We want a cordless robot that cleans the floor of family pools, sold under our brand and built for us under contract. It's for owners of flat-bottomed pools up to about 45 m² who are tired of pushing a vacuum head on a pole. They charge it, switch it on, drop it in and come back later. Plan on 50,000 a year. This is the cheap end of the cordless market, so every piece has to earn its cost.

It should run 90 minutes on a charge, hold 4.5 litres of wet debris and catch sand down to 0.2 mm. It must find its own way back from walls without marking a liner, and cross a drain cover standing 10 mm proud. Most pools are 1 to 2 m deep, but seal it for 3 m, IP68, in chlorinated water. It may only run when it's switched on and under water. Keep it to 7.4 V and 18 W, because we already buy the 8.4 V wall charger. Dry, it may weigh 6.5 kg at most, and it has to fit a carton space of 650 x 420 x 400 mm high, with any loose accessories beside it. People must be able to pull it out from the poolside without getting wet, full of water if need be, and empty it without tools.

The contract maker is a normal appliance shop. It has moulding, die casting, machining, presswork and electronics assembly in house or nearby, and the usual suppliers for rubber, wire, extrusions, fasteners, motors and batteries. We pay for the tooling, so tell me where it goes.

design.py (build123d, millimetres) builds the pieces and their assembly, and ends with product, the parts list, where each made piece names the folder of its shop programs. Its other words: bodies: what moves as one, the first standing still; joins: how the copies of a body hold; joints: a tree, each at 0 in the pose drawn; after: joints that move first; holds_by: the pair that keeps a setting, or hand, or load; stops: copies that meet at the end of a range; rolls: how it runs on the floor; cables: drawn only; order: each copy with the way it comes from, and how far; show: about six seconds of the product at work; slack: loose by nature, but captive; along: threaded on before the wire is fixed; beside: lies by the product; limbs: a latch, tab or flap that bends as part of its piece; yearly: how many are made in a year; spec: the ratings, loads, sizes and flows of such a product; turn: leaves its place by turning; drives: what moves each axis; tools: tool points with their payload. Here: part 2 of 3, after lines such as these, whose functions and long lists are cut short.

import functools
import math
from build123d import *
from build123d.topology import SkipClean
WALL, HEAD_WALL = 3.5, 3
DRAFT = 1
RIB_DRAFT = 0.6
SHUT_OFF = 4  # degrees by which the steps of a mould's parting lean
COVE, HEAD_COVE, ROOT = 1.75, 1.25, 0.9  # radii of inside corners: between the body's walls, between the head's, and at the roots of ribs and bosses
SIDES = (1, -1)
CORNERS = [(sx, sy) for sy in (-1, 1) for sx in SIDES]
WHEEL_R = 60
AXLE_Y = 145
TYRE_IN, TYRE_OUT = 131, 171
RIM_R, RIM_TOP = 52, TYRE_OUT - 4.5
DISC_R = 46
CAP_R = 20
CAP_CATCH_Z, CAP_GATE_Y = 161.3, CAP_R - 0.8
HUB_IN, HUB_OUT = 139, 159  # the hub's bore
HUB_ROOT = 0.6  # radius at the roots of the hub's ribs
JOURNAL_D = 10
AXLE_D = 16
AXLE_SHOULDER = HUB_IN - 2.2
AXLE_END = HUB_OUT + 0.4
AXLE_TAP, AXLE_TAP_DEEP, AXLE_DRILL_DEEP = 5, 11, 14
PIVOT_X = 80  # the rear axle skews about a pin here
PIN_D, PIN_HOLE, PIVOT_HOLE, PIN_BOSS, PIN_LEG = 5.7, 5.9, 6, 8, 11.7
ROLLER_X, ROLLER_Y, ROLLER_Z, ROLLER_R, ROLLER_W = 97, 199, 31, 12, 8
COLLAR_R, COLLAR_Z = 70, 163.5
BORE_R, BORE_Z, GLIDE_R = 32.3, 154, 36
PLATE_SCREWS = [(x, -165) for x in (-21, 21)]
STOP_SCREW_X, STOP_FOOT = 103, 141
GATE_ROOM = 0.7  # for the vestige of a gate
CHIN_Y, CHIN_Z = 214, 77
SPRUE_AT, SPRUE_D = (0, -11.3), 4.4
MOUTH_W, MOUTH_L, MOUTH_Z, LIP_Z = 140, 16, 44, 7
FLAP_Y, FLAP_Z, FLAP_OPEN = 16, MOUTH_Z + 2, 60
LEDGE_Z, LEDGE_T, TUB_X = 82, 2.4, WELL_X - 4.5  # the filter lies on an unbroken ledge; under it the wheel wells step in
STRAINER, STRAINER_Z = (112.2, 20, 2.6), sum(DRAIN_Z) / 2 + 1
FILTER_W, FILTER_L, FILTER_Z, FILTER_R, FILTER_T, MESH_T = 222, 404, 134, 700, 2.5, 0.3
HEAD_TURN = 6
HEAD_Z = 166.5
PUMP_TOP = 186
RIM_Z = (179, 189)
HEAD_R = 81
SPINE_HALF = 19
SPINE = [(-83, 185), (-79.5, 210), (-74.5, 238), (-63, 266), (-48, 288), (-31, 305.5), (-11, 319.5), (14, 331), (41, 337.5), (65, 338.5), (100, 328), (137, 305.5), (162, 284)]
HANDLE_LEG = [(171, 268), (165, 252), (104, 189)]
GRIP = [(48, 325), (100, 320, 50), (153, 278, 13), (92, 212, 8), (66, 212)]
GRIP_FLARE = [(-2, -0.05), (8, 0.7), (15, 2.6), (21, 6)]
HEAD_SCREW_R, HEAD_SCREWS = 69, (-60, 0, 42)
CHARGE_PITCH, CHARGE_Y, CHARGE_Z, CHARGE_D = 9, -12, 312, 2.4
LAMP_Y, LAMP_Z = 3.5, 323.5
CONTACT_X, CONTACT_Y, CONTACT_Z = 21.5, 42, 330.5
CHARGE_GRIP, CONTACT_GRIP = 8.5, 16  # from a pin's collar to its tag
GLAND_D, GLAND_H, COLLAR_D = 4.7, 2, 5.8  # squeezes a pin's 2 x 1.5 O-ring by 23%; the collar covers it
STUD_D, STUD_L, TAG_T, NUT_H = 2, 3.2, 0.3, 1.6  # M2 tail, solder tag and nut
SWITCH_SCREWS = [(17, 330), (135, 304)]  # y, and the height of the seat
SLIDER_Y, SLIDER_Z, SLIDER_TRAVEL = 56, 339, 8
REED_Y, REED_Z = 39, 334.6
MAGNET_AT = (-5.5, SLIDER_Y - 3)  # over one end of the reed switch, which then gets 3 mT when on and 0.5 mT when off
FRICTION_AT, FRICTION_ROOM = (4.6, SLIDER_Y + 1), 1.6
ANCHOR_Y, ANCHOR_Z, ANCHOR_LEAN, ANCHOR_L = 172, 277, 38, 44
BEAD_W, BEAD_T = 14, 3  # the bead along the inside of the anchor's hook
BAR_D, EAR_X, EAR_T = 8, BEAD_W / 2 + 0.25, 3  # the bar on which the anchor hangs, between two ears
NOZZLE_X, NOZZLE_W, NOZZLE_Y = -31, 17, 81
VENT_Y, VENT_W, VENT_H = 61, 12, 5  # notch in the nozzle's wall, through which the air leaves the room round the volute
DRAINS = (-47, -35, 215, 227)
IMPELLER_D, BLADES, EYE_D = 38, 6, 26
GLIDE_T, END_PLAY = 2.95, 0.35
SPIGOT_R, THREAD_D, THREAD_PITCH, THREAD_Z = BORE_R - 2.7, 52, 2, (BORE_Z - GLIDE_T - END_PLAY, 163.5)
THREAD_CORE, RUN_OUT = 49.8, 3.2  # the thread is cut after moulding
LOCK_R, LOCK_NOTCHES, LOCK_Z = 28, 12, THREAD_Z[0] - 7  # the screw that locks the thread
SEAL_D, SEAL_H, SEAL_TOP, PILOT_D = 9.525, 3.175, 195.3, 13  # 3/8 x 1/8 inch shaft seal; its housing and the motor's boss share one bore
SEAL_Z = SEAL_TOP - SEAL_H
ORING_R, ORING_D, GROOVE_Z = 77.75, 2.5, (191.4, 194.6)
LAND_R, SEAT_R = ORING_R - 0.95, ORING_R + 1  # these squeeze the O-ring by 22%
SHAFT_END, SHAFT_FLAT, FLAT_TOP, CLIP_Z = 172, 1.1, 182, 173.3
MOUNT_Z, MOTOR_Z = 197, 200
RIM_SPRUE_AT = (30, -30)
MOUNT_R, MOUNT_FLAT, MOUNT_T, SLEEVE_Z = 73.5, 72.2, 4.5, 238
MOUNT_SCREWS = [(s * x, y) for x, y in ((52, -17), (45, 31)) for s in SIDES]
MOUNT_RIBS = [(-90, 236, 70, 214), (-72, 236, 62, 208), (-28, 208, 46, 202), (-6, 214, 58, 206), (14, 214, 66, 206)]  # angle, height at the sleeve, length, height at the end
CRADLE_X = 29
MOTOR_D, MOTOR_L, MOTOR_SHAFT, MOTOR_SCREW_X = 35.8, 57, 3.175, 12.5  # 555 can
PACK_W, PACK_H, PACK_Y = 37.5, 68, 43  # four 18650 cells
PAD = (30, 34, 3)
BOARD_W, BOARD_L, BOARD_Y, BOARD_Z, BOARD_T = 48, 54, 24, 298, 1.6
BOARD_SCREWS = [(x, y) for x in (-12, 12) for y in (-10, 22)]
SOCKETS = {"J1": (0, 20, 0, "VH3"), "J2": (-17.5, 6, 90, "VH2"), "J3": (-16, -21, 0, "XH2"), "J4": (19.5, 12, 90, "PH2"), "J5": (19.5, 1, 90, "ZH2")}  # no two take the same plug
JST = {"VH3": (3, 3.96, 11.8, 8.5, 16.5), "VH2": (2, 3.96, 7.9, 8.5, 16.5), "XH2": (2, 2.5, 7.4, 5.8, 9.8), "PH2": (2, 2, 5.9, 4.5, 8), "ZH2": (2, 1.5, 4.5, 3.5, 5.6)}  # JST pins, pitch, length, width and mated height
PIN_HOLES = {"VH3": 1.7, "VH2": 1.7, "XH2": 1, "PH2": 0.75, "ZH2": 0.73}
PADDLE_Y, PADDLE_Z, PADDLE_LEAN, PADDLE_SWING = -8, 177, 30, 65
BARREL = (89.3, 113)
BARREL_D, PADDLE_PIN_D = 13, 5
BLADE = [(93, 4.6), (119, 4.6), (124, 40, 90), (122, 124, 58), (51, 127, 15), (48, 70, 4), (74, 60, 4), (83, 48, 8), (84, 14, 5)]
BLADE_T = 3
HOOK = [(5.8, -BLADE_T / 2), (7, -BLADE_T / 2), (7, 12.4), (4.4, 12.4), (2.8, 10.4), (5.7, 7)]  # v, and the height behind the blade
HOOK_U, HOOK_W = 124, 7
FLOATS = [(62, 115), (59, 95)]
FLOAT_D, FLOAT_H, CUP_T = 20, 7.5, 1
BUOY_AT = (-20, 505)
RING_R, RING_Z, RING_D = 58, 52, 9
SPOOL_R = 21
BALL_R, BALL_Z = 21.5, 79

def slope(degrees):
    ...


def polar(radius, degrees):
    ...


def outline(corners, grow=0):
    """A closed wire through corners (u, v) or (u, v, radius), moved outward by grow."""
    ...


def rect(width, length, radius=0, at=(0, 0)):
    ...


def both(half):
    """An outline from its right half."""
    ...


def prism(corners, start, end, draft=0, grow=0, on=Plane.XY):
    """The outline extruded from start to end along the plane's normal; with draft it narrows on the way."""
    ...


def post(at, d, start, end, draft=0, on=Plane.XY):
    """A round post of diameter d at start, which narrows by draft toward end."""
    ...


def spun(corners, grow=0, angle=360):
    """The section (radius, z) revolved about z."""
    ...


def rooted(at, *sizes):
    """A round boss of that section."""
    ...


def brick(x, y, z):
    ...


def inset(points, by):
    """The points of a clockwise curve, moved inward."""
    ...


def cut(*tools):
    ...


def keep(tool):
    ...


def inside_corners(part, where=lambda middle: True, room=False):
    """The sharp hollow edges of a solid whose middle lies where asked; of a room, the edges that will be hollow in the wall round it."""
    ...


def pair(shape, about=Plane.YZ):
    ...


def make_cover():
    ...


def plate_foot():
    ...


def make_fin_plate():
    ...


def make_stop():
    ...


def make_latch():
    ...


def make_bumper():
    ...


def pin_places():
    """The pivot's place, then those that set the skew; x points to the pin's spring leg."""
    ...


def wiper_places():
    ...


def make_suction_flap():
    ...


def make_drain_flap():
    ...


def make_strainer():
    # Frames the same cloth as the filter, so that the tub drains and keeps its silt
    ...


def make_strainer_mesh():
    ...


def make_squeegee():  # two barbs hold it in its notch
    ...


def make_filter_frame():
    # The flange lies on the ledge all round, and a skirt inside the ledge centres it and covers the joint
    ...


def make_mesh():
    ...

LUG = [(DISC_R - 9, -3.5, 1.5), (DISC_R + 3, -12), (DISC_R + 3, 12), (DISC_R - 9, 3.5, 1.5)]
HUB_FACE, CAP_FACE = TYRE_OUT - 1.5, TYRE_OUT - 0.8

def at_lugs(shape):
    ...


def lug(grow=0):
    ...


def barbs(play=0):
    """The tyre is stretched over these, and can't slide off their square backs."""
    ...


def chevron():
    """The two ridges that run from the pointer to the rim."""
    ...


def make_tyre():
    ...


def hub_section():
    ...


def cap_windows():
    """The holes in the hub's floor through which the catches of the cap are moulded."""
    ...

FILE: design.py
def make_hub():
    face = HUB_FACE
    with BuildPart() as hub:
        add([spun(hub_section()), *barbs()])
        disc = post((0, 0), 2 * DISC_R - 2, 150, 180) - post((0, 0), 2 * CAP_R + 0.1, 150, 180)
        add([*at_lugs(prism([(DISC_R - 11, -4.5), (DISC_R + 2, -14), (DISC_R + 2, 14), (DISC_R - 11, 4.5)], face - 2, TYRE_OUT - 7.5, DRAFT) & disc),
             *at_lugs(prism(LUG, face - 0.3, face + 1.15, 55, 3.6) & disc), *(ridge & disc for ridge in chevron())])  # floor and raised border of each lug's bay, and the V
        catch = spun([(CAP_R - 0.7, CAP_CATCH_Z), (CAP_R + 0.4, CAP_CATCH_Z), (CAP_R + 0.4, CAP_CATCH_Z + 4), (CAP_R - 0.7, CAP_CATCH_Z + 0.6)], angle=18)
        add(at_lugs(catch.rotate(Axis.Z, -9)))  # catches of the cap
        cut(*lug(0.1), *cap_windows())
        rib = prism([(8, HUB_OUT - 2), (CAP_R + 1, HUB_OUT - 2), (CAP_R + 1, face - 2), (DISC_R - 2, face - 2), (DISC_R - 2, TYRE_OUT - 6), (RIM_R - 2, TYRE_OUT - 6), (RIM_R - 2, TYRE_IN + 12), (8, HUB_IN + 4)], -2, 2, on=Plane.XZ)
        rib &= prism(rect(130, 2.4), face, TYRE_IN, RIB_DRAFT)
        add([rib.rotate(Axis.Z, 60 * k + 30) for k in range(6)])  # ribs
        fillet(inside_corners(hub.part, lambda p: TYRE_IN + 12.5 < p.Z < face - 2 and abs(math.sin(3 * math.atan2(p.Y, p.X))) > 0.85), HUB_ROOT)
    return hub.part


POINTER = [(-13.5, 0, 0.6), (-3, -5.5, 0.6), (-3, 5.5, 0.6)]


def cap_slits():
    return [prism(rect(5, 2.6, 0, (CAP_R - 1, 0)), HUB_OUT - 1, TYRE_OUT - 3.1, SHUT_OFF).rotate(Axis.Z, 45 * k + 22.5) for k in range(8)]


def make_hub_cap():
    face, barb = CAP_FACE, CAP_CATCH_Z - 0.1
    with BuildPart() as cap:
        add(spun([(0, face - 2), (CAP_R - 2.1, face - 2, ROOT), (CAP_R - 1.95, HUB_OUT), (CAP_R - 1, HUB_OUT), (CAP_R - 0.25, barb - 0.6), (CAP_R - 0.25, barb), (CAP_R - 0.85, barb), (CAP_R - 0.95, face - 0.8), (CAP_R - 1.8, face), (0, face)]))
        cut(*cap_slits())  # the slit skirt snaps under the hub's catches
        cut(brick((-10, 10), (CAP_GATE_Y, CAP_R), (HUB_OUT - 1, CAP_CATCH_Z)))  # flat that sinks the gate
        add([*(ridge & post((0, 0), 2 * CAP_R - 3.8, 150, 180) for ridge in chevron()), prism(POINTER, face - 0.2, face + 0.75, 50, 2)])
        cut(prism([(1, 0, 1.5), (15, -7, 1.5), (15, 7, 1.5)], face - 0.9, face + 1, -35))
        cut(post((8, 0), 2.5, face - 3, face + 1), prism(POINTER, face - 3, face + 1))
    return cap.part


def make_pointer():
    face = CAP_FACE
    with BuildPart() as pointer:
        add(prism(POINTER, face - 2, face + 0.7, grow=-0.05))
        add(prism(POINTER, face - 3.2, face - 2, grow=1.2))  # flange
    return pointer.part


def make_axle():
    with BuildPart() as axle:
        with BuildSketch(Plane.XZ):
            Polygon((0, 0), (AXLE_D / 2, 0), (AXLE_D / 2, AXLE_SHOULDER - 0.3), (AXLE_D / 2 - 0.3, AXLE_SHOULDER), (JOURNAL_D / 2, AXLE_SHOULDER),
                    (JOURNAL_D / 2, AXLE_END - 0.5), (JOURNAL_D / 2 - 0.5, AXLE_END), (0, AXLE_END), align=None)
        revolve(axis=Axis.Z)
        cut(tapped_end())
        mirror(about=Plane.XY)
        cut(post((0, PIVOT_X), PIVOT_HOLE, -10, 10, on=Plane.YZ))
    return axle.part


def tapped_end():
    tap, drill = AXLE_END - AXLE_TAP_DEEP, AXLE_END - AXLE_DRILL_DEEP
    return spun([(0, AXLE_END + 1), (AXLE_TAP / 2, AXLE_END + 1), (AXLE_TAP / 2, tap), (2.1, tap), (2.1, drill), (0, drill - 1.26)])


STUB_FOOT = TUB_X - WALL - 0.15
STUB = [(0, STUB_FOOT - 2.5), (7, STUB_FOOT - 2.5), (7, STUB_FOOT), (JOURNAL_D / 2, STUB_FOOT), (JOURNAL_D / 2, AXLE_END - 0.5), (JOURNAL_D / 2 - 0.5, AXLE_END), (0, AXLE_END)]


def make_stub_axle():
    with BuildPart() as stub:
        add(spun(STUB))
        cut(tapped_end())
    return stub.part


def make_locking_pin():
    # The spring leg hooks under the roof of the axle's channel; pinch it to move the pin
    r, barb = PIN_D / 2, -PIN_BOSS - 0.15
    with BuildPart() as pin:
        add(spun([(0, -26), (r - 0.6, -26), (r, -24.5), (r, 1), (r - 1, 2), (0, 2)]))
        add(prism([(-4.8, 0), (4.8, 0), (4.8, 13, 1.5), (PIN_LEG - 1.4, 13, 1.5), (PIN_LEG - 1.4, barb - 3.4), (PIN_LEG - 0.4, barb - 3.4), (PIN_LEG + 0.8, barb - 0.5), (PIN_LEG + 0.8, barb), (PIN_LEG, barb),
                   (PIN_LEG, 17, 4), (-4.8, 17, 4)], -1.3, 1.3, on=Plane.XZ))
    return pin.part


def make_roller():
    half = ROLLER_W / 2
    with BuildPart() as roller:
        add(spun([(1.65, 0), (ROLLER_R, 0), (ROLLER_R - 0.1, half, 2), (ROLLER_R - 2.6, half), (ROLLER_R - 2.7, 1.2), (4, 1.2), (3.9, half), (1.7, half)]))
        mirror(about=Plane.XY)
    return roller.part


def roller_places():
    return [Pos(sx * ROLLER_X, sy * ROLLER_Y, ROLLER_Z) * Rot(0, 90, 0) for sx, sy in CORNERS]


# ---------------------------------------------------------------- head

def side_view(points, corners, x=0):
    """A wire at x: a smooth curve through points, closed by straight lines through corners."""
    curve = Edge.make_spline([Vector(x, *p) for p in points])
    ends = [curve @ 1, *(Vector(x, *c) for c in corners), curve @ 0]
    return Wire([curve, *(Edge.make_line(a, b) for a, b in zip(ends, ends[1:]))])


@functools.cache
def spine(sink=0):
    """The band that rises over the front of the head and runs on as the handle."""
    with BuildPart() as band:
        extrude(Face(side_view(inset(SPINE, sink), [*inset([SPINE[-1], *HANDLE_LEG, (95, 180)], sink)[1:-1], (60, 185)], -25)), 50, dir=(1, 0, 0))
        if not sink:
            fillet(band.edges().filter_by(Axis.X).filter_by(lambda e: e.center().Y > 150), 14)
        keep(prism(rect(2 * (SPINE_HALF - sink), 500), 180, 350, 0.7))
        if not sink:
            fillet([e for e in band.edges() if abs(e.center().X) > 10 and e.center().Z > 190], 2.2)
        elif sink == HEAD_WALL:
            fillet(band.edges().group_by(SortBy.LENGTH, tol_digits=2)[-1], HEAD_COVE)
    return band.part


# The tower's side view at x = 0, 24 and 50: front, ridge, and the foot of the rear wall
TOWER = [(0, [(-78, 185), (-71, 236), (-59, 265), (-41, 290), (-17, 311)], [(10, 325), (40, 333.5), (59, 333)], (80, 185)),
         (24, [(-74, 185), (-68.5, 235), (-56.5, 263), (-39, 287), (-16, 308)], [(10, 321), (40, 329), (56, 327)], (77, 185)),
         (50, [(-58, 185), (-56, 230), (-48, 258), (-36, 282), (-19, 300)], [(0, 272), (25, 248), (48, 244)], (58, 185))]
CHEEK = [(10, -90), (35, -45), (45, 15), (41, 60), (33, 95)]
# The skirt's top: a low ledge, and a hump across it that rises toward the tower
LEDGE = 200
HUMP = [(-90, -2), (-60, 0), (-36, 2), (-18, 11), (2, 22), (24, 20), (52, 9), (74, 2), (90, 0)]
HUMP_RISE = [(0, 2.9), (22, 2.3), (44, 1.35), (66, 1.05), (88, 0.9)]


@functools.cache
def tower(sink=0):
    with BuildPart() as form:
        views = []
        for k, (x, front, ridge, foot) in enumerate(TOWER):
            by, x = sink * (1, 1.08, 1.5)[k], x - sink * (0, 0.7, 0.75)[k]
            *top, corner, foot = inset([*front, *ridge, foot], by)
            corner = (ridge[-1][0] - by * 0.85, ridge[-1][1] - by)
            a, b = Edge.make_spline([Vector(x, *p) for p in top[:5]]), Edge.make_spline([Vector(x, *p) for p in (*top[4:], corner)])
            views.append(Wire([a, b, Edge.make_line(b @ 1, (x, foot[0], 180)), Edge.make_line((x, foot[0], 180), a @ 0)]))
        loft([Face(v) for v in views], ruled=True)
        cheeks = []
        for z, less in ((175, -1), (345, 10)):
            curve = Edge.make_spline([Vector(x - less - sink * 1.05, y, z) for x, y in CHEEK])
            ends = [curve @ 1, Vector(-5, CHEEK[-1][1], z), Vector(-5, CHEEK[0][1], z), curve @ 0]
            cheeks.append(Wire([curve, *(Edge.make_line(p, q) for p, q in zip(ends, ends[1:]))]))
        keep(Solid.make_loft(cheeks, ruled=True))
        fillet([e for e in form.edges() if e.center().X > 20 and e.center().Z > 200], 6 - sink)
    return form.part


def drum(sink=0):
    return post((0, 0), 2 * (HEAD_R + 0.2 - sink), 178, 345, DRAFT)


@functools.cache
def skirt(sink=0):
    with BuildPart() as form:
        loft([Face(side_view(inset([(y, LEDGE + z * rise) for y, z in HUMP], sink * 1.25), [(90, 181), (-90, 181)], x)) for x, rise in HUMP_RISE])
        keep(drum(sink))
        fillet([e for e in form.edges(Select.NEW) if e.center().Z > 190 and e.center().X > 5], 6 - sink)
    return form.part


def grip(grow=0):
    """The right half of the hand's opening, rounded toward the side."""
    return Solid.make_loft([Plane.YZ.offset(x) * outline(GRIP, grow + flare) for x, flare in GRIP_FLARE])


def head_screws():
    return [(s * x, y) for angle in HEAD_SCREWS for x, y in [polar(HEAD_SCREW_R, angle)] for s in SIDES]


def board_screws():
    return [(x, BOARD_Y + y) for x, y in BOARD_SCREWS]


RIGHT = (0, 99), (-99, 199), (170, 360)


@functools.cache
def head_form(sink=0):
    """The right half of the shell as a solid, sink under its outer face; inside, the handle is left out."""
    with BuildPart() as form:
        add(tower(sink))
        add(skirt(sink))
        if sink:
            add([spine(sink) & brick((0, 30), (-99, 55.5), (170, 350)), (drum(sink + 0.3) & prism(rect(14, 30, 0, (7, 70)), 183, 215)) - grip(sink)])  # cores the handle's foot
        else:
            fillet([e for e in form.edges(Select.NEW) if e.center().X > 24 and e.center().Z > 190 and e.length > 60], 7)
            add((spine() - grip()) & brick(*RIGHT))
        cut(brick((-1, 40), (-99, -40), (175, 230)) - drum(sink - 0.1))
        cut(prism(rect(20, 9, 4, (83, 2)), 205 - sink, 240, -2, sink),  # notch at the side
            prism(rect(10, 28, 4.5, (0, -71)), 264 - sink, 300, -8, sink),  # scoop in the front
            prism(rect(20, 10.5, 4.5, (0, CHARGE_Y)), CHARGE_Z - sink, 335, -2, sink),  # recess for the charging plug
            prism(rect(22, 6.4, 3, (0, LAMP_Y)), LAMP_Z - sink, 335, -2, sink))  # seat of the window
    return form.part


def handle_channels():
    """The handle is a channel that opens outward."""
    half = SPINE_HALF - 4.3
    rooms = [(prism(rect(half + 0.5, 140, 0, (half / 2 - 0.25, y + 70)), 277, z, -RIB_DRAFT) - grip(HEAD_WALL)).solid() for y, z in ((62, 345), (82.5, 180))]
    return [room.fillet(HEAD_COVE, [e for e in room.edges() if (p := e @ 0.5).X > 5 and p.Y < 160 and 181 < p.Z < 344 and abs(p.Z - 277) > 1]) for room in rooms]


ANCHOR_AT = Pos(0, ANCHOR_Y, ANCHOR_Z) * Rot(ANCHOR_LEAN, 0, 0)
# Pins through the hull: place, height of the collar, grip
PINS = {"charge": ((CHARGE_PITCH / 2, CHARGE_Y), CHARGE_Z, CHARGE_GRIP), "contact": ((CONTACT_X, CONTACT_Y), CONTACT_Z, CONTACT_GRIP)}


def pin_hole(at, seat, grip):
    """The gland of a pin's O-ring with its lead-in, and the hole in which the pin's knurl bites"""
    r, hole = GLAND_D / 2, CHARGE_D / 2 - 0.02
    return Pos(*at, seat) * spun([(0, 0.5), (r + 0.15, 0.5), (r + 0.15, 0), (r, -0.3), (r, -GLAND_H), (hole, -GLAND_H), (hole, -grip - 0.5), (0, -grip - 0.5)])


def seal_seat():
    """The shell's mouth: a lead-in of 20 degrees that opens beyond the O-ring, its seat, and room for the rim plate's land"""
    low, (ring, top) = RIM_Z[1], GROOVE_Z
    lead = (ring - low) * slope(20)
    return spun([(LAND_R - 3, low - 1), (SEAT_R + lead, low - 1), (SEAT_R + lead, low), (SEAT_R + 0.02, ring), (SEAT_R - 0.02, top), (LAND_R + 0.6, top), (LAND_R + 0.5, top + 0.8), (LAND_R - 3, top + 0.8)], angle=200).rotate(Axis.Z, -100)


def anchor_ear():
    """One of the two ears in the handle's bend; it tapers both ways from the bar."""
    side = prism([(146, 267), (ANCHOR_Y + 5.5, ANCHOR_Z - 5.5, 5), (ANCHOR_Y + 5.6, ANCHOR_Z + 5.5, 5), (146, 285)], 0, 12, on=Plane.YZ)
    taper = [(EAR_X + 0.2, ANCHOR_Z - 12), (EAR_X + EAR_T - 0.2, ANCHOR_Z - 12), (EAR_X + EAR_T, ANCHOR_Z), (EAR_X + EAR_T - 0.2, ANCHOR_Z + 12), (EAR_X + 0.2, ANCHOR_Z + 12), (EAR_X, ANCHOR_Z)]
    return (side & prism(taper, -200, -100, on=Plane.XZ)) - grip(HEAD_WALL / 2)


def make_shell():
    (front_y, front_z), (rear_y, rear_z) = SWITCH_SCREWS
    screws, right = [at for at in head_screws() if at[0] > 0], [at for at in board_screws() if at[0] > 0]
    with BuildPart() as shell:
        add(head_form())
        cut(head_form(HEAD_WALL))
        cut(*handle_channels(), brick((-99, 99), (-99, 120), (170, RIM_Z[1])), seal_seat())
        inner = [*(post(at, 8.2, RIM_Z[1], 235, -RIB_DRAFT) for at in screws), *(post(at, 5.2, BOARD_Z + BOARD_T, 340, -RIB_DRAFT) for at in right),
                 post((0, front_y), 5.2, front_z - 8, 340, -DRAFT), post((0, front_y), 11, front_z - 2.6, 340, -DRAFT), *(post(at, 5.8, seat - grip, seat - 1, -DRAFT) for at, seat, grip in PINS.values())]
        gusset = prism([(0, 199), (0, 204), (-9, 215), (-9, 199)], -1.2, 1.2, on=Plane.XZ) & prism(rect(30, 2.2), 198, 216, 2)
        add([*(Compound(inner) & head_form(HEAD_WALL / 2)).solids(),
             post((0, rear_y), 5.2, rear_z, 285, -DRAFT) - grip(HEAD_WALL / 2),
             post((CONTACT_X, CONTACT_Y), COLLAR_D + 1, CONTACT_Z, CONTACT_Z - 5, -DRAFT),
             prism(rect(20, 20, 2, (0, SLIDER_Y - 4.7)), SLIDER_Z, SLIDER_Z - 2.5),  # track of the slider
             spun([(0, 198), (4.6, 198), (4.4, 204.5, 3.5), (0, 204.5)]).moved(Pos(*screws[0])),  # dome over the front screw
             Pos(*screws[0]) * Rot(0, 0, -35) * gusset - head_form(HEAD_WALL / 2),
             post((47, -50), 3, 199, 201.6, 20),  # pip on the ledge
             anchor_ear(), post((ANCHOR_Y, ANCHOR_Z), BAR_D, 0, EAR_X + 1, on=Plane.YZ)])
        cut(*(post(at, 3, RIM_Z[1] - 1, top, 0.55) for at, top in zip(screws, (201.5, 218, 210))), *(post(at, 1.9, BOARD_Z, BOARD_Z + 20, 0.55) for at in right),
            *(post((0, y), 1.75, z + 1, z - 5.6) for y, z in SWITCH_SCREWS), post((0, front_y), 7, front_z, front_z + 4, -DRAFT),
            *(pin_hole(*pin) for pin in PINS.values()),
            prism(rect(16, 3, 1.4, (0, LAMP_Y)), 315, 330), prism(rect(17, 5, 0.5, (0, REED_Y)), REED_Z, 330, -DRAFT),
            prism(rect(3.6, 9, 0, (0, CHARGE_Y - 9)), CHARGE_Z + 1.4, 330, -DRAFT),  # key of the charging plug
            post((0, -63), 2.4, 263.2, 266), post((CONTACT_X - 0.8, CONTACT_Y + 9), 2.4, CONTACT_Z - 2.9, 335, -15),  # dimples
            *(prism(rect(5, 6, 0, (HEAD_R, 0)), 188, RIM_Z[1] + 1.8).rotate(Axis.Z, angle) for angle in (-45, -90)))  # notches to prise the shell off
        add(prism(rect(1.5, 12, 0, (0, CHARGE_Y + 0.5)), CHARGE_Z - 0.5, 325, DRAFT) & spine_sheet(1.2))  # rib between the charging pins
        keep(brick(*RIGHT))
    with SkipClean():
        return shell.part + shell.part.mirror(Plane.YZ)


def make_window():
    with BuildPart() as window:
        add(prism(rect(21.8, 6.2, 2.9, (0, LAMP_Y)), LAMP_Z, 335, DRAFT))
        keep(spine_sheet(-0.4))
        cut(*pair(brick((11 - GATE_ROOM, 12), (-5, 12), (320, 335))))  # flats that sink the gate
    return window.part


def spine_sheet(sink, half=25):
    """All that lies under the curve of the band."""
    return Solid.extrude(Face(side_view(inset(SPINE, sink), [(200, 283), (200, 185)], -half)), (2 * half, 0, 0))


def switch_pod(sink=0):
    side = prism([(10.5, 322), (19, 339.2, 5), (41, 344.6, 30), (79, 344.6, 8), (91, 322)], -20, 20, grow=-sink, on=Plane.YZ)
    return side & prism(both([(16, 320), (12.6, 344.4, 3)]), -100, 0, grow=-sink, on=Plane.XZ)


SCOOP = rect(6, 12, 2.9, (0, SWITCH_SCREWS[0][0] - 3))  # round the front screw


def make_switch_plate():
    (front_y, front_z), (rear_y, rear_z) = SWITCH_SCREWS
    with BuildPart() as plate:
        add(prism(rect(32, 138, 4, (0, 81)), 280, 350) & spine_sheet(-1.5))
        add(switch_pod())
        cut(switch_pod(1.8) - prism(SCOOP, 320, 350, -DRAFT, 1.8))
        cut(spine_sheet(-0.15), prism(SCOOP, front_z + 3.6, 350, -8))
        add([post((0, front_y), 6.8, front_z, front_z + 6, -DRAFT) & spine_sheet(-0.5), post((0, rear_y), 7.6, rear_z, 315, -DRAFT) & spine_sheet(-1)])
        cut(*(post((0, y), 4.8, z + 1.8, 350, -DRAFT) for y, z in SWITCH_SCREWS), *(post((0, y), 2.5, 295, 350) for y, _ in SWITCH_SCREWS),
            prism(rect(19, 23, 1.5, (0, SLIDER_Y - 1.05)), 341, 350, -DRAFT))
    return plate.part


def make_slider():
    top = SLIDER_Z + 3.5
    with BuildPart() as slider:
        add(prism([(SLIDER_Y - 15, SLIDER_Z + 0.2), (SLIDER_Y + 18, SLIDER_Z + 0.2), (SLIDER_Y + 18, top), (SLIDER_Y - 5, top), (SLIDER_Y - 15, SLIDER_Z + 1.3)], -10.5, 10.5, on=Plane.YZ))
        add(prism([(SLIDER_Y + 5.6, top - 1), (SLIDER_Y + 10.4, top - 1), (SLIDER_Y + 10.2, top + 5.2, 1.9), (SLIDER_Y + 6.2, top + 5.2, 1.9)], -8, 8, on=Plane.YZ))
        add(prism(rect(15, 1.5, 0, (0, SLIDER_Y - 3.75)), top - 1, top + 1.2))  # limits the stroke
        # pocket of the magnet and groove of the friction ring
        cut(post(MAGNET_AT, 5.91, SLIDER_Z, SLIDER_Z + 2.2), Pos(*FRICTION_AT, SLIDER_Z) * spun([(2, 0), (4.4, 0), (4.4, FRICTION_ROOM), (2, FRICTION_ROOM)]))
    return slider.part


ANCHOR_POCKET = both([(3.5, 4 - ANCHOR_L, 1.2), (3.3, 13 - ANCHOR_L, 3), (1.8, 17.8 - ANCHOR_L, 1.2)])


def make_anchor():
    """A hook that hangs on the handle's bar and swings into line with the cord. A bead along its inside carries the flooded robot."""
    r, back, half, neck = BAR_D / 2 + 0.2, 12.2, 4, 20 - ANCHOR_L
    # The nose springs 0.4 over the bar, a strain of 2%; the cord is knotted in a pocket of the barrel
    hook = [(r, neck + 2, 3), (r, BAR_D / 2, r - 0.05), (-r, BAR_D / 2, r - 0.05), (-r, -9), (0.8 - r, -10.5), (-r - 0.4, -13.5), (-r - 1.8, -13.5), (-r - 3.8, 0), (-r - 3, back - 1, 9),
            (back, back + 0.6, 9.5), (back, neck + 2, 14), (3.5, neck - 9), (-3, neck - 9), (-3, neck + 2, 1)]
    rim, crown = r + BEAD_T, BAR_D / 2 + BEAD_T  # the bead runs round the eye, which it guides between the ears, and leaves the nose free
    bead = [(-2, -2), (-rim, -2, 1), (-rim, crown, rim - 0.2), (rim, crown, rim - 0.2), (rim, neck + 3.5, 4), (2, neck - 0.5), (-2, neck - 0.5)]
    with BuildPart() as anchor:
        add([prism(hook, 0, side * BEAD_W / 2, DRAFT, on=Plane.YZ) for side in SIDES])
        cut(*pair(prism(rect(40, 2 * ANCHOR_L), half, BEAD_W, on=Plane.YZ) - prism(bead, half, BEAD_W, DRAFT, on=Plane.YZ)))
        add(spun([(0, -ANCHOR_L), (5.8, -ANCHOR_L, 2), (5.6, neck - 6), (4.2, neck, 1), (0, neck)]))
        cut(prism(ANCHOR_POCKET, -7, 2.6, DRAFT, on=Plane.YZ), post((0, 0), 3.5, -ANCHOR_L - 1, 5 - ANCHOR_L, RIB_DRAFT))
    return anchor.part


def pin_section(grip, top, tail=STUD_D):
    """A headed pin with an M2 tail; the shank ends inside its boss, so that the nut draws the collar down on the O-ring's gland."""
    r, end = CHARGE_D / 2, -grip - STUD_L
    return [(0, end), (tail / 2 - 0.2, end), (tail / 2, end + 0.3), (tail / 2, 1 - grip), (r, 1.6 - grip), (r, 0), (COLLAR_D / 2, 0), *top]


CHARGE_TOP = [(COLLAR_D / 2, 0.8), (CHARGE_D / 2, 0.8), (CHARGE_D / 2, 9.2), (CHARGE_D / 2 - 0.5, 9.8), (0, 9.8)]
CONTACT_TOP = [(COLLAR_D / 2, 0.5), (1.4, 1.2), (0, 1.3)]
PADDLE_PIN = [(0, 80), (PADDLE_PIN_D / 2 - 0.5, 80), (PADDLE_PIN_D / 2, 81), (PADDLE_PIN_D / 2, BARREL[1] + 0.3), (3.8, BARREL[1] + 0.3), (3.8, BARREL[1] + 1.8), (0, BARREL[1] + 1.8)]


def make_charge_pin():
    with BuildPart() as pin:
        add(spun(pin_section(CHARGE_GRIP, CHARGE_TOP)))
    return pin.part


def make_contact():
    with BuildPart() as contact:
        add(spun(pin_section(CONTACT_GRIP, CONTACT_TOP)))
    return contact.part


def make_paddle_pin():
    with BuildPart() as pin:
        add(spun(PADDLE_PIN))
    return pin.part


# ---------------------------------------------------------------- pump, swivel and paddle

VOLUTE = [(NOZZLE_X - NOZZLE_W / 2, NOZZLE_Y + 9), (NOZZLE_X + NOZZLE_W / 2, NOZZLE_Y + 9), (NOZZLE_X + NOZZLE_W / 2, 8, 3.8), (-9, 25, 18), (21, 21, 20),
          (31, -13, 26), (5, -38, 28), (NOZZLE_X - NOZZLE_W / 2, -27, 32)]  # widens clockwise, as the impeller turns
PADDLE_AT = Location(Plane((0, PADDLE_Y, PADDLE_Z), x_dir=(-1, 0, 0), z_dir=(0, *polar(1, PADDLE_LEAN))))
DOG = (180 - PADDLE_SWING) / 2  # degrees that each of the two dogs of lug and paddle spans


def sector(start, angle, u0, u1, r0, r1):
    """Part of a ring about the paddle's hinge; angles run from the blade toward its rear."""
    return Solid.revolve(Face(outline([(u0, r0), (u1, r0), (u1, r1), (u0, r1)])), angle, Axis.X).rotate(Axis.X, start)

def make_head_base():
    # Volute, and the neck that is threaded inside and is the swivel's journal outside
    floor, (low, top), r = HEAD_Z + 2.5, THREAD_Z, THREAD_D / 2
    with BuildPart() as base:
        add(spun([(EYE_D / 2 + 1.5, HEAD_Z), (THREAD_CORE / 2 - 0.03, HEAD_Z, HEAD_COVE), (THREAD_CORE / 2, top + 0.2), (r, top + 0.2), (r, low + RUN_OUT + 0.5), (r + 0.4, low + RUN_OUT + 0.1),
                  (r + 0.5, low + 0.5), (r + 1, low), (SPIGOT_R - 0.2, low), (SPIGOT_R, HEAD_Z, HEAD_COVE), (75.6, HEAD_Z, 2.5), (77.2, RIM_Z[0] - 2), (77.35, PUMP_TOP, 1.1),
                  (75.2, PUMP_TOP), (75, RIM_Z[0] - 2), (73.6, floor), (EYE_D / 2, floor), (EYE_D / 2, HEAD_Z + 1.5)]))
        in_rim = post((0, 0), 150.4, 168, 190, -3)
        # outside the rim the nozzle narrows downward, as the rim does
        add([prism(VOLUTE, HEAD_Z, PUMP_TOP, DRAFT, 2.8) & in_rim, prism(rect(NOZZLE_W + 4.8, 30, 0, (NOZZLE_X, NOZZLE_Y - 10)), PUMP_TOP, HEAD_Z, RIB_DRAFT)])
        cut(prism(VOLUTE, floor, PUMP_TOP + 1, -DRAFT))
        fillet(inside_corners(base.part, lambda p: abs(p.Z - floor) < 0.1), HEAD_COVE)
        webs = [prism(rect(6.6, 8, 0, (HEAD_SCREW_R + 3.3, 0)), PUMP_TOP, floor - 0.5, -DRAFT).rotate(Axis.Z, math.degrees(math.atan2(y, x))) & in_rim for x, y in head_screws()]
        add([*(rooted(at, 11.4, PUMP_TOP, floor, HEAD_COVE) & in_rim for at in head_screws()), *webs])
        cut(prism(rect(80, 22, 0, (NOZZLE_X, NOZZLE_Y + 11)), HEAD_Z - 1, PUMP_TOP + 1, -DRAFT), spun([(0, 160), (EYE_D / 2 + 8, 160), (EYE_D / 2, HEAD_Z + 1.5), (EYE_D / 2, 172), (0, 172)]))
        cut(*(post(at, 7.2, PUMP_TOP - 2.5, HEAD_Z - 1, -DRAFT) for at in head_screws()), *(post(at, 3.8, 170, 190) for at in head_screws()),
            *(post(polar(74, angle), 6, HEAD_Z - 1, floor + 1.5, DRAFT) for angle in DRAINS),  # drain notches
            prism(rect(8, VENT_W, 0, (NOZZLE_X + NOZZLE_W / 2, VENT_Y)), PUMP_TOP - VENT_H, PUMP_TOP + 1, -SHUT_OFF),  # air vent
            *(prism(rect(7, 3.4, 0, (LOCK_R, 0)), low - 0.1, low + 2.9, DRAFT).rotate(Axis.Z, 360 / LOCK_NOTCHES * k) for k in range(LOCK_NOTCHES)))  # notches for the lock screw
    return base.part


def make_rim_plate():
    # Closes the dry room. A shoulder centres the shell and carries the 153 x 2.5 O-ring; the housing of the shaft seal is the motor mount's pilot
    (low, top), (ring, step), pilot, crest = RIM_Z, GROOVE_Z, PILOT_D / 2 - 0.15, PILOT_D / 2 + 0.04
    with BuildPart() as plate:
        add(spun([(3, PUMP_TOP), (77.6, PUMP_TOP, HEAD_COVE), (77.8, low), (HEAD_R - 0.3, low, 1), (HEAD_R - 0.5, top), (SEAT_R - 0.15, top), (SEAT_R - 0.2, ring), (LAND_R + 0.02, ring), (LAND_R - 0.02, step),
                  (LAND_R - 0.4, step + 0.5), (LAND_R - 1.9, step + 0.5), (LAND_R - 2, top, 1), (pilot, top), (pilot, SEAL_TOP - 0.4), (pilot - 0.4, SEAL_TOP),
                  (SEAL_D / 2 + 0.3, SEAL_TOP), (SEAL_D / 2, SEAL_TOP - 0.5), (SEAL_D / 2, SEAL_Z), (2.9, SEAL_Z)]))
        # six crush ribs take up the moulding's scatter, so that the pilot has no play in the reamed bore
        rib = spun([(pilot - 0.5, top - 0.5), (crest, top - 0.5), (crest, SEAL_TOP - 1.8), (pilot - 0.1, SEAL_TOP - 0.8), (pilot - 0.5, SEAL_TOP - 0.8)], angle=12)
        add([rib.rotate(Axis.Z, 60 * k + 24) for k in range(6)])
        add([prism(rect(NOZZLE_W + 11, 28, 2, (NOZZLE_X, NOZZLE_Y - 14)), low, top, DRAFT) - post((0, 0), 156, 170, 195),  # roof of the nozzle
             *(post(at, 7, top - 1, MOUNT_Z, DRAFT) for at in MOUNT_SCREWS), post(RIM_SPRUE_AT, SPRUE_D, top - 1, MOUNT_Z, DRAFT),
             PADDLE_AT * post((0, 0), BARREL_D + 0.3, 70, BARREL[0] - 0.3, DRAFT / 2, Plane.YZ) - post((0, 0), 155.8, 165, 195),  # lug of the paddle
             *(PADDLE_AT * sector(turn - DOG / 2 + PADDLE_SWING / 2, DOG, BARREL[0] - 1, BARREL[0] + 2.6, 3.2, BARREL_D / 2 - 0.1) for turn in (0, 180))])
        cut(prism(rect(NOZZLE_W + 5.8, 40, 0, (NOZZLE_X, NOZZLE_Y - 15)), PUMP_TOP, low - 1, -DRAFT), *(post(at, 2.4, MOUNT_Z + 1, top + 0.4) for at in MOUNT_SCREWS),
            *(post(at, 3.8, 180, 195) for at in head_screws()), *(post(at, 7.6, top - 1.15, top + 1) for at in head_screws()),
            PADDLE_AT * post((0, 0), PADDLE_PIN_D - 0.03, 79.4, 95, on=Plane.YZ))
    return plate.part


def make_glide_ring():
    # One lies on the cover's collar and one under its journal, so that the head runs on acetal whether it stands, floats or carries the tub
    top, sleeve = COLLAR_Z + GLIDE_T, (COLLAR_Z + BORE_Z) / 2 + 0.2
    with BuildPart() as ring:
        add(spun([(SPIGOT_R + 1.2, top), (SPIGOT_R + 0.3, top - 0.9), (SPIGOT_R + 0.35, sleeve), (BORE_R - 0.8, sleeve), (BORE_R - 0.25, sleeve + 0.8), (BORE_R - 0.2, COLLAR_Z), (GLIDE_R, COLLAR_Z), (GLIDE_R - 0.1, top, 0.6)]))
    return ring.part


def make_retaining_plate():
    # Screws against the end of the head's neck and leaves the swivel its end play; a screw in its flange then stands in a notch of the neck
    (low, top), r = THREAD_Z, THREAD_D / 2
    with BuildPart() as plate:
        add(spun([(r - 4.1, top), (r - 1.2, top), (r - 0.09, top - 1.2), (r + 0.05, low, ROOT), (GLIDE_R + 2, low), (GLIDE_R + 1.9, low - 3.2), (r - 4.3, low - 3.2)]))
        add([prism(rect(2 * r - 4, 2.4), low - 3.2, top - 1, DRAFT).rotate(Axis.Z, 90 * k + 45) for k in range(2)])  # finger ribs
        add(spun([(10.1, low - 3.2), (11.9, low - 3.2), (11.8, low + 1), (10.2, low + 1)]))  # keeps fingers from the impeller
        fillet(inside_corners(plate.part, lambda p: low + 2 < p.Z < top - 2), ROOT)
        add(post((LOCK_R, 0), 6.2, low - 3, LOCK_Z, DRAFT))
        cut(post((LOCK_R, 0), 2.4, LOCK_Z, low, RIB_DRAFT), brick((GLIDE_R + 1.5, 60), (-10, 10), (low - 4, low + 1)))  # hole of the lock screw, flat for the gate
    return plate.part


def make_impeller():
    top = PUMP_TOP - 1.5
    with BuildPart() as impeller:
        add(spun([(0, top + 0.8), (3.6, top + 0.8), (3.7, top), (IMPELLER_D / 2, top), (IMPELLER_D / 2, top - 2), (4.2, top - 2), (3.6, CLIP_Z + 0.7, 0.5), (0, CLIP_Z + 0.7)]))
        blade = prism([(11, 0), (15.4, 9.6, 9), (6.7, 18.3), (5.5, 17.1), (13.4, 9.2, 7.3), (9.5, 0.7)], top - 1, HEAD_Z + 3.4, DRAFT)
        add([blade.rotate(Axis.Z, 360 / BLADES * k) & post((0, 0), IMPELLER_D - 0.1, top, 160, DRAFT) for k in range(BLADES)])
        cut(post((0, 0), MOTOR_SHAFT - 0.05, SHAFT_END, 190) - brick((SHAFT_FLAT, 3), (-3, 3), (170, FLAT_TOP - 0.2)), post((0, 0), 4.4, top + 0.8, FLAT_TOP + 1, 14))
    return impeller.part


def mount_hollows(grow=0):
    """The rooms under the motor's seat and under the four screws."""
    low = RIM_Z[1] - 1
    return [spun([(9.2, low), (17.8, low), (17.5, MOUNT_Z, 0.6), (9.5, MOUNT_Z, 0.6)], grow), *(post(at, 7.9 + 2 * grow, low, MOUNT_Z + grow, 2) for at in MOUNT_SCREWS)]


def make_motor_mount():
    # The motor's heat sink and the floor of the dry room. Its disc lies on the wet rim plate, backs it against 3 m of water and sheds the motor's 6.5 W at a rise of
    # some 10 K; the sleeve shields the pack. One reamed bore centres both the motor and the seal's housing, and two forks lead the shell's bosses in
    low, top, r = RIM_Z[1], RIM_Z[1] + MOUNT_T, MOTOR_D / 2 + 0.1
    with BuildPart() as mount:
        add(spun([(0, low), (MOUNT_R, low), (MOUNT_R - 0.15, top, 1), (r + 3.4, top, 1), (r + 2.9, SLEEVE_Z), (r + 0.9, SLEEVE_Z), (r + 0.5, SLEEVE_Z - 0.8), (r, MOTOR_Z), (0, MOTOR_Z)]))
        for angle, high, length, end in MOUNT_RIBS:
            rib = prism([(r + 1.5, top - 1), (length, top - 1), (length - 0.5, end, 3), (r + 1.5, high)], -3, 3, on=Plane.XZ) & prism(rect(200, 3.8), top - 1, SLEEVE_Z, DRAFT)
            add([rib.rotate(Axis.Z, turn) for turn in {angle % 360, (180 - angle) % 360}])
        add([*(post(at, 13.4, top - 1, MOTOR_Z, 2) for at in MOUNT_SCREWS), *pair(post((CRADLE_X, PACK_Y), 7.5, top - 1, MOUNT_Z, 2)),
             *pair(prism(rect(3, 40, 0, (12, PACK_Y)), top - 1, MOUNT_Z, 2)),  # rails under the cradle
             *pair(prism(rect(10, 15, 2, (MOUNT_R - 6, 0)), top - 1, MOTOR_Z, 2))])
        cut(*mount_hollows(), *(post(at, 3.3, MOUNT_Z - 1, MOTOR_Z + 1, -2) for at in (*MOUNT_SCREWS, (MOTOR_SCREW_X, 0), (-MOTOR_SCREW_X, 0))),
            *pair(post((CRADLE_X, PACK_Y), 2.4, low - 1, MOUNT_Z + 1, -RIB_DRAFT)), post(RIM_SPRUE_AT, SPRUE_D + 1, low - 1, top + 1, -2),
            prism(rect(40, 4, 0, (0, MOUNT_FLAT + 2)), low - 0.1, top + 1, -DRAFT),  # flat for the gate
            spun([(0, low), (PILOT_D / 2 + 0.6, low), (PILOT_D / 2, low + 0.6), (PILOT_D / 2, MOTOR_Z - 0.4), (PILOT_D / 2 + 0.4, MOTOR_Z), (0, MOTOR_Z)]),
            *(prism(rect(20, 8.8, 4.3, (HEAD_SCREW_R + 5.4, 0)), low - 0.1, MOTOR_Z + 1, -3).rotate(Axis.Z, math.degrees(math.atan2(y, x))) for x, y in head_screws()))
    return mount.part


CRADLE_W, CRADLE_TOP, ARM_W = PACK_W + 0.6, MOTOR_Z + 2 + PACK_H, 19


def cradle_arm(side, grow=0):
    """That side view across the width of an arm, which tapers toward its hook."""
    return prism(side, -PACK_Y - ARM_W, -PACK_Y + ARM_W, on=Plane.XZ) & prism(rect(80, ARM_W, 0, (0, PACK_Y)), MOUNT_Z - 1, CRADLE_TOP + 5, SHUT_OFF, grow)


def under_hook(grow=0):
    """The room between a hook of the cradle and its window in the floor."""
    x, top = CRADLE_W / 2 + grow, CRADLE_TOP + grow
    return cradle_arm([(x - 1.5 - (top - MOUNT_Z) * slope(SHUT_OFF) - 2 * grow, MOUNT_Z - 1), (x + 1.5, MOUNT_Z - 1), (x + 1.5, MOTOR_Z - 1), (x + 0.2, top), (x - 1.5 - 2 * grow, top)], grow)


def make_pack_cradle():
    inside, top = CRADLE_W, CRADLE_TOP
    with BuildPart() as cradle:
        add([prism(rect(inside + 4.4, inside + 4.4, 10, (0, PACK_Y)), MOUNT_Z, MOTOR_Z + 26, RIB_DRAFT), prism(rect(2 * CRADLE_X + 8, ARM_W + 11, 6, (0, PACK_Y)), MOUNT_Z, MOTOR_Z)])
        cut(prism(rect(inside, inside, 8, (0, PACK_Y)), MOTOR_Z, MOTOR_Z + 27, -RIB_DRAFT))
        fillet(inside_corners(cradle.part, lambda p: abs(p.Z - MOTOR_Z) < 0.1 and abs(p.X) < inside / 2 + 1 and abs(p.Y - PACK_Y) < inside / 2 + 1), HEAD_COVE)
        cut(prism(rect(inside + 8, ARM_W + 2.6, 0, (0, PACK_Y)), MOTOR_Z, MOTOR_Z + 27, -RIB_DRAFT))
        x = inside / 2
        cut(*pair(under_hook()))
        add(pair(cradle_arm([(x + 1.5, MOTOR_Z - 1), (x + 4.5, MOTOR_Z - 1), (x + 1.9, top + 4), (x + 0.9, top + 4), (x - 1.1, top + 0.6), (x - 1.1, top), (x + 0.2, top)])))
        fillet(inside_corners(cradle.part, lambda p: abs(p.Z - MOTOR_Z) < 0.1 and abs(p.X) > x + 4), HEAD_COVE)  # roots of the arms
        with Locations(*((s * CRADLE_X, PACK_Y, MOTOR_Z) for s in SIDES)):
            Hole(3.3 / 2)
    return cradle.part


def make_pack_pad():
    with BuildPart() as pad:
        with BuildSketch():
            RectangleRounded(*PAD[:2], 6)
        extrude(amount=PAD[2])
    return pad.part


def make_board():
    with BuildPart() as board:
        with BuildSketch():
            Rectangle(BOARD_W, BOARD_L)
            with Locations(*BOARD_SCREWS):
                Circle(2.7 / 2, mode=Mode.SUBTRACT)
            for x, y, turn, kind in SOCKETS.values():
                pins, pitch, *_ = JST[kind]
                with Locations(Location((x, y), turn)), GridLocations(pitch, 1, pins, 1):
                    Circle(PIN_HOLES[kind] / 2, mode=Mode.SUBTRACT)
        extrude(amount=BOARD_T)
    return board.part


def make_paddle():
    with BuildPart() as paddle:
        add(prism(BLADE, -BLADE_T / 2, BLADE_T / 2))
        add([post((0, 0), BARREL_D, *BARREL, on=Plane.YZ), prism(rect(20, 2.6, 1, (118.5, 7.1)), -BLADE_T / 2, 13, RIB_DRAFT)])  # barrel and foot
        # Leant back, the foot hooks 3.5 deep behind a stop; within 14 degrees of upright it passes over
        add(prism(HOOK, 100, 140, on=Plane.YZ) & prism(rect(HOOK_W, 20, 0, (HOOK_U, 0)), -BLADE_T / 2, 13, RIB_DRAFT))
        cut(post((0, 0), PADDLE_PIN_D + 0.65, BARREL[0] - 1, BARREL[1] + 1, RIB_DRAFT * 0.85, Plane.YZ), *(post(at, 3.1, -2, 2) for at in FLOATS),
            *(sector(turn - (DOG + PADDLE_SWING) / 2, DOG + PADDLE_SWING, BARREL[0] - 1, BARREL[0] + 2.9, 1, BARREL_D / 2 + 0.4) for turn in (0, 180)))
    return paddle.part


def make_float_cup():
    r, roof = FLOAT_D / 2 - 0.3, FLOAT_H - CUP_T
    with BuildPart() as cup:
        add(spun([(0, -0.8), (1.5, -0.8), (1.55, roof - 3), (3.35 + CUP_T, roof - 3), (3.65 + CUP_T, roof), (r - 0.2 - CUP_T, roof, 3.8 - CUP_T), (r - CUP_T, 0),
                  (r, 0), (r - 0.2, FLOAT_H, 3.8), (3.7, FLOAT_H, 0.8), (3.4, FLOAT_H - 3), (0, FLOAT_H - 3)]))
    return cup.part


def float_places():
    return [Pos(u, v) * Rot(flip, 0, 0) * Pos(0, 0, BLADE_T / 2) for u, v in FLOATS for flip in (0, 180)]


# ---------------------------------------------------------------- ring float

BUOY = Pos(*BUOY_AT) * Rot(0, 0, 110)
BUOY_TOP = 64
BALL_TILT = 24
BALL_AT = Pos(*BUOY_AT, BALL_Z) * Rot(BALL_TILT, 0, 0)


def buoy_hollows(grow=0):
    """The rooms under ring, hub and spokes."""
    low, top, r = RING_Z - RING_D / 2 - 1, RING_Z + RING_D / 2, RING_D / 2
    spoke = prism([(20, low), (RING_R, low), (RING_R, top - 3.4), (29, BUOY_TOP - 3.4), (20, BUOY_TOP - 3.4)], -12, 12, grow=grow, on=Plane.XZ)
    spoke &= prism([(20, -7.8), (RING_R, -3.8), (RING_R, 3.8), (20, 7.8)], low, BUOY_TOP, 8, grow)
    return [spun([(RING_R - r + 2.1, low), (RING_R + r - 2.1, low), (RING_R + r - 2.3, top - 2.2, 2), (RING_R - r + 2.3, top - 2.2, 2)], grow),
            spun([(0, low), (35 + grow, low), (28.5 + grow, BUOY_TOP - 2.2 + grow, 2), (0, BUOY_TOP - 2.2 + grow)]), *(spoke.rotate(Axis.Z, 120 * k) for k in range(3))]


def make_buoy_ring():
    r, low, seat = RING_D / 2, RING_Z - RING_D / 2, math.sqrt(BALL_R ** 2 - (BALL_Z - BUOY_TOP) ** 2)
    with BuildPart() as ring:
        add([spun([(RING_R - r, low), (RING_R + r, low), (RING_R + r - 0.15, low + RING_D, r - 0.3), (RING_R - r + 0.15, low + RING_D, r - 0.3)]),
             spun([(0, low), (37, low), (30, BUOY_TOP, 4), (0, BUOY_TOP)])])
        spoke = prism([(20, low), (RING_R, low), (RING_R, low + RING_D - 1), (29, BUOY_TOP - 1), (20, BUOY_TOP - 1)], -12, 12, on=Plane.XZ) & prism([(20, -10), (RING_R, -6), (RING_R, 6), (20, 10)], low, BUOY_TOP, 8)
        add([spoke.rotate(Axis.Z, 120 * k) for k in range(3)])
        cut(*buoy_hollows())
        add(spun([(SPOOL_R - 1.7, 2.4), (SPOOL_R - 0.3, 2.4), (SPOOL_R + 0.3, BUOY_TOP - 1), (SPOOL_R - 2.3, BUOY_TOP - 1)]))  # spool
        cut(post((0, 0), 2 * seat, 55, 70), prism(rect(14, 6, 0, (SPOOL_R, 0)), 44, 0, -DRAFT))
    return ring.part


def make_spool_cap():
    with BuildPart() as cap:
        add(spun([(0, 0), (31, 0, 1.5), (31, 4.4, 1), (28.6, 4.4), (28.5, 2.4), (SPOOL_R - 1.75, 2.4), (SPOOL_R - 1.9, 6), (SPOOL_R - 3.4, 6), (SPOOL_R - 3.5, 2.4), (0, 2.4)]))
    return cap.part


def make_ball_half():
    with BuildPart() as half:
        Sphere(BALL_R, arc_size1=0, align=(Align.CENTER, Align.CENTER, Align.MIN))
        cut(Solid.make_sphere(BALL_R - 2.4) - post((0, 0), 11, -1, 25, -DRAFT), post((0, 0), 7, -1, 25, -DRAFT))
        step = [(BALL_R - 2.4, -1.2), (BALL_R - 1.3, -1.2), (BALL_R - 1.3, 1.2), (BALL_R - 2.4, 1.2)]
        add(spun(step, -0.03, 178).rotate(Axis.Z, -89))  # tongue on one side and rebate on the other
        cut(spun([(BALL_R - 3, -1), (BALL_R - 1.3, -1), (BALL_R - 1.3, 1.2), (BALL_R - 3, 1.2)], angle=180).rotate(Axis.Z, 90))
    return half.part


# ---------------------------------------------------------------- bought parts

def make_screw(d, length, head, high, point=0):
    with BuildPart() as screw:
        tip = [(0.1 * d, -length), (d / 2, 0.8 * d - length)] if point else [(0.38 * d, -length), (d / 2, 0.12 * d - length)]
        add(spun([(0, -length), *tip, (d / 2, 0), (head / 2, 0), (head / 2, high * 0.45), (head * 0.3, high), (0, high)]))
        add([prism(rect(*size), high * 0.4, high + 1) for size in ((head * 0.5, d * 0.2), (d * 0.2, head * 0.5))], mode=Mode.SUBTRACT)
    return screw.part


def make_tapping(d, length):
    return make_screw(d, length, round(1.9 * d, 1), round(0.83 * d, 1), True)


def make_ring(bore, outside, high):
    with BuildPart() as ring:
        with BuildSketch():
            Circle(outside / 2)
            if bore:
                Circle(bore / 2, mode=Mode.SUBTRACT)
        extrude(amount=high)
    return ring.part


def make_oring(bore, cord):
    with BuildPart() as ring:
        Torus((bore + cord) / 2, cord / 2)
    return ring.part


def make_dowel(d, length):
    with BuildPart() as dowel:
        Cylinder(d / 2, length, align=(Align.CENTER, Align.CENTER, Align.MIN))
        chamfer(dowel.edges().filter_by(GeomType.CIRCLE), 0.3)
    return dowel.part


def make_motor():
    """The can's front lies on z = 0 and the shaft points down."""
    with BuildPart() as motor:
        add(spun([(MOTOR_SHAFT / 2 + 0.02, -4.5), (PILOT_D / 2 - 0.02, -4.5), (PILOT_D / 2 - 0.02, 0), (MOTOR_D / 2, 0, 0.9), (MOTOR_D / 2, MOTOR_L), (6.5, MOTOR_L), (6.5, MOTOR_L + 3), (0, MOTOR_L + 3), (0, 50), (MOTOR_SHAFT / 2 + 0.02, 50)]))
        add(pair(prism(rect(0.5, 3.6, 0, (12, 0)), MOTOR_L, MOTOR_L + 6)))
        cut(*pair(post((MOTOR_SCREW_X, 0), 3, 0, 6)))
    return motor.part


def make_motor_shaft():
    with BuildPart() as shaft:
        add(post((0, 0), MOTOR_SHAFT, SHAFT_END - MOTOR_Z, 49.9))
        chamfer(shaft.edges().sort_by(Axis.Z)[0], 0.3)
        cut(brick((SHAFT_FLAT, 3), (-3, 3), (-40, FLAT_TOP - MOTOR_Z)), spun(rect(1, 0.65, 0, (1.65, CLIP_Z + 0.325 - MOTOR_Z))))
    return shaft.part


def make_clip():
    """E-clip DIN 6799 for a groove of 2.3."""
    with BuildPart() as clip:
        add(post((0, 0), 6, 0, 0.6))
        cut(post((0, 0), 2.3, 0, 0.6), brick((0, 4), (-0.97, 0.97), (0, 0.6)))
    return clip.part


def make_seal():
    with BuildPart() as seal:
        add(spun([(2.4, 0), (3, 0), (3, 2.1), (3.8, 2.1), (3.8, 0), (SEAL_D / 2 + 0.1, 0), (SEAL_D / 2 + 0.1, SEAL_H), (2.2, SEAL_H), (2, 1.7), (MOTOR_SHAFT / 2 - 0.15, 0.9)]))
    return seal.part


def make_nut():
    """Nut ISO 4032 M2."""
    with BuildPart() as nut:
        with BuildSketch():
            RegularPolygon(2, 6, major_radius=False)
            Circle(STUD_D / 2, mode=Mode.SUBTRACT)
        extrude(amount=NUT_H)
    return nut.part


TAG_BEND, TAG_EYE, TAG_ANGLE = 3, 4.9, 45


def make_tag():
    """Solder tag for M2; the tail runs along +x and rises."""
    tail = Pos(TAG_BEND, 0, TAG_T / 2) * Rot(0, -TAG_ANGLE, 0)
    with BuildPart() as tag:
        add([post((0, 0), 4.2, 0, TAG_T), brick((0, TAG_BEND), (-1.1, 1.1), (0, TAG_T)), post((TAG_BEND, TAG_T / 2), TAG_T, -1.1, 1.1, on=Plane.XZ),
             tail * prism([(0, -1.1), (TAG_EYE + 1.1, -1.1, 1), (TAG_EYE + 1.1, 1.1, 1), (0, 1.1)], -TAG_T / 2, TAG_T / 2)])
        cut(post((0, 0), 2.2, 0, TAG_T), tail * post((TAG_EYE, 0), 1, -1, 1))
    return tag.part


def make_pack():
    with BuildPart() as pack:
        with BuildSketch():
            RectangleRounded(PACK_W, PACK_W, 9.3)
        extrude(amount=PACK_H)
    return pack.part


def make_plug(kind):
    """A JST header with its keyed plug in it."""
    _, _, length, width, high = JST[kind]
    with BuildPart() as plug:
        add([prism(rect(length, width), 0, high * 0.6), prism(rect(length - 0.8, width - 1.6, 0, (0, -0.4)), high * 0.6, high), prism(rect(2, 1.2, 0, (0, width / 2 - 0.6)), high * 0.6, high * 0.9)])
    return plug.part


def make_reed():
    with BuildPart() as reed:
        Box(14, 3.4, 3.4, align=(Align.CENTER, Align.CENTER, Align.MAX))
    return reed.part


# ---------------------------------------------------------------- assembly

HEAD = Rot(0, 0, HEAD_TURN)
ENDS = (Rot(0, 0, 0), Rot(0, 0, 180))
DOWN = Rot(180, 0, 0)
BOARD_AT = Pos(0, BOARD_Y, BOARD_Z + BOARD_T) * Rot(0, 180, 0)
AXLES = [Pos(0, sy * AXLE_Y, WHEEL_R) * Rot(0, sx * 90, 0) for sx, sy in CORNERS]
WHEELS = [axle * Rot(0, 0, turn) for axle, turn in zip(AXLES, (-72, 0, 8, 0))]
WHEEL_NAMES = ["front right wheel", "front left wheel", "rear right wheel", "rear left wheel"]
PIN_SEATS = [(Pos(s * x, y, seat), grip) for (x, y), seat, grip in PINS.values() for s in SIDES]
TAGS = [seat * Pos(0, 0, -grip) * Rot(0, 0, -90) * DOWN for seat, grip in PIN_SEATS]
STRAINER_AT = Pos(0, 6.4 - CHIN_Y, STRAINER_Z) * Rot(90 + DRAFT, 0, 0)
KEEPERS = [Pos(s * (MOUTH_W / 2 + 8), FLAP_Y + 5.6, FLAP_Z + 2.3) for s in SIDES]
SOCKET_AT = {ref: BOARD_AT * Pos(x, y, BOARD_T) * Rot(0, 0, turn) for ref, (x, y, turn, _) in SOCKETS.items()}

if __name__ == "__main__":
    fin_plate, stop, latch, bumper, squeegee, roller = make_fin_plate(), make_stop(), make_latch(), make_bumper(), make_squeegee(), make_roller()
    tyre, hub, hub_cap, pointer, stub, locking_pin = make_tyre(), make_hub(), make_hub_cap(), make_pointer(), make_stub_axle(), make_locking_pin()
    charge_pin, contact, cup, ball_half, glide_ring = make_charge_pin(), make_contact(), make_float_cup(), make_ball_half(), make_glide_ring()
    small_screw, screw, head_screw, pin_seal, tag, nut = make_tapping(2.2, 6.5), make_tapping(2.9, 9.5), make_tapping(3.5, 16), make_oring(2, 1.5), make_tag(), make_nut()
    wheel_screw, motor_screw, roller_pin, screw_seal = make_screw(5, 10, 9.5, 2.75), make_screw(3, 6, 5.6, 2.4), make_dowel(3, 20), make_oring(4, 1.5)
    thrust_washer, wheel_washer, keeper = make_ring(10.5, 20, 2), make_ring(5.3, 15, 1), make_ring(3.2, 9, 0.8)
    assembly = Compound(children=[
        make_cover(),  # Cover-1
        *[end * fin_plate for end in ENDS],  # Fin plate
        *[end * Pos(x, y, plate_foot() - 2.5) * DOWN * screw for end in ENDS for x, y in PLATE_SCREWS],  # Fin screw
        *[end * stop for end in ENDS],  # Stop
        *[end * Pos(STOP_SCREW_X, 0, STOP_FOOT - 2.5) * DOWN * screw for end in ENDS],  # Stop screw
        *[end * latch for end in ENDS],  # Latch
        *[end * bumper for end in ENDS],  # Bumper
        make_suction_flap(),  # Suction flap-1
        *[place * keeper for place in KEEPERS],  # Keeper washer
        *[place * Pos(0, 0, 0.8) * screw for place in KEEPERS],  # Keeper screw
        make_drain_flap(),  # Drain flap-1
        STRAINER_AT * make_strainer(),  # Strainer-1
        STRAINER_AT * make_strainer_mesh(),  # Strainer mesh-1
        *[place * squeegee for place in wiper_places()],  # Squeegee
        *[place * roller for place in roller_places()],  # Roller
        *[Pos(sx * (ROLLER_X - 6.5), sy * ROLLER_Y, ROLLER_Z) * Rot(0, sx * 90, 0) * roller_pin for sx, sy in CORNERS],  # Roller pin
        Pos(0, 0, FILTER_Z) * make_filter_frame(),  # Filter frame-1
        Pos(0, 0, FILTER_Z) * make_mesh(),  # Filter mesh-1
        *[axle * stub for axle in AXLES[:2]],  # Stub axle
        AXLES[2] * make_axle(),  # Rear axle-1
        *[place * locking_pin for place in pin_places()[:2]],  # Locking pin
        *[axle * Pos(0, 0, AXLE_SHOULDER) * thrust_washer for axle in AXLES],  # Thrust washer
        *[wheel * hub for wheel in WHEELS],  # Hub
        *[wheel * tyre for wheel in WHEELS],  # Tyre
        *[axle * Pos(0, 0, AXLE_END) * wheel_washer for axle in AXLES],  # Wheel washer
        *[axle * Pos(0, 0, AXLE_END + 1) * wheel_screw for axle in AXLES],  # Wheel screw
        *[wheel * hub_cap for wheel in WHEELS],  # Hub cap
        *[wheel * pointer for wheel in WHEELS],  # Pointer
        *[place * glide_ring for place in (Pos(), Pos(0, 0, COLLAR_Z + BORE_Z) * DOWN)],  # Glide ring
        HEAD * make_retaining_plate(),  # Retaining plate-1
        HEAD * Pos(LOCK_R, 0, LOCK_Z) * DOWN * screw,  # Lock screw-1
        HEAD * make_head_base(),  # Head base-1
        HEAD * make_rim_plate(),  # Rim plate-1
        HEAD * make_shell(),  # Head shell-1
        HEAD * Pos(0, 0, sum(GROOVE_Z) / 2) * make_oring(2 * ORING_R - ORING_D, ORING_D),  # Main seal-1
        *[HEAD * Pos(*at, RIM_Z[1] - 0.575) * screw_seal for at in head_screws()],  # Screw seal
        *[HEAD * Pos(*at, PUMP_TOP - 2.5) * DOWN * head_screw for at in head_screws()],  # Head screw
        HEAD * Pos(0, 0, SEAL_Z) * make_seal(),  # Shaft seal-1
        HEAD * make_motor_mount(),  # Motor mount-1
        *[HEAD * Pos(*at, MOTOR_Z) * screw for at in MOUNT_SCREWS],  # Mount screw
        HEAD * Pos(0, 0, MOTOR_Z) * make_motor(),  # Motor-1
        HEAD * Pos(0, 0, MOTOR_Z) * make_motor_shaft(),  # Motor shaft-1
        *[HEAD * Pos(s * MOTOR_SCREW_X, 0, MOUNT_Z) * DOWN * motor_screw for s in SIDES],  # Motor screw
        HEAD * make_impeller(),  # Impeller-1
        HEAD * Pos(0, 0, CLIP_Z + 0.03) * make_clip(),  # Impeller clip-1
        HEAD * make_pack_cradle(),  # Pack cradle-1
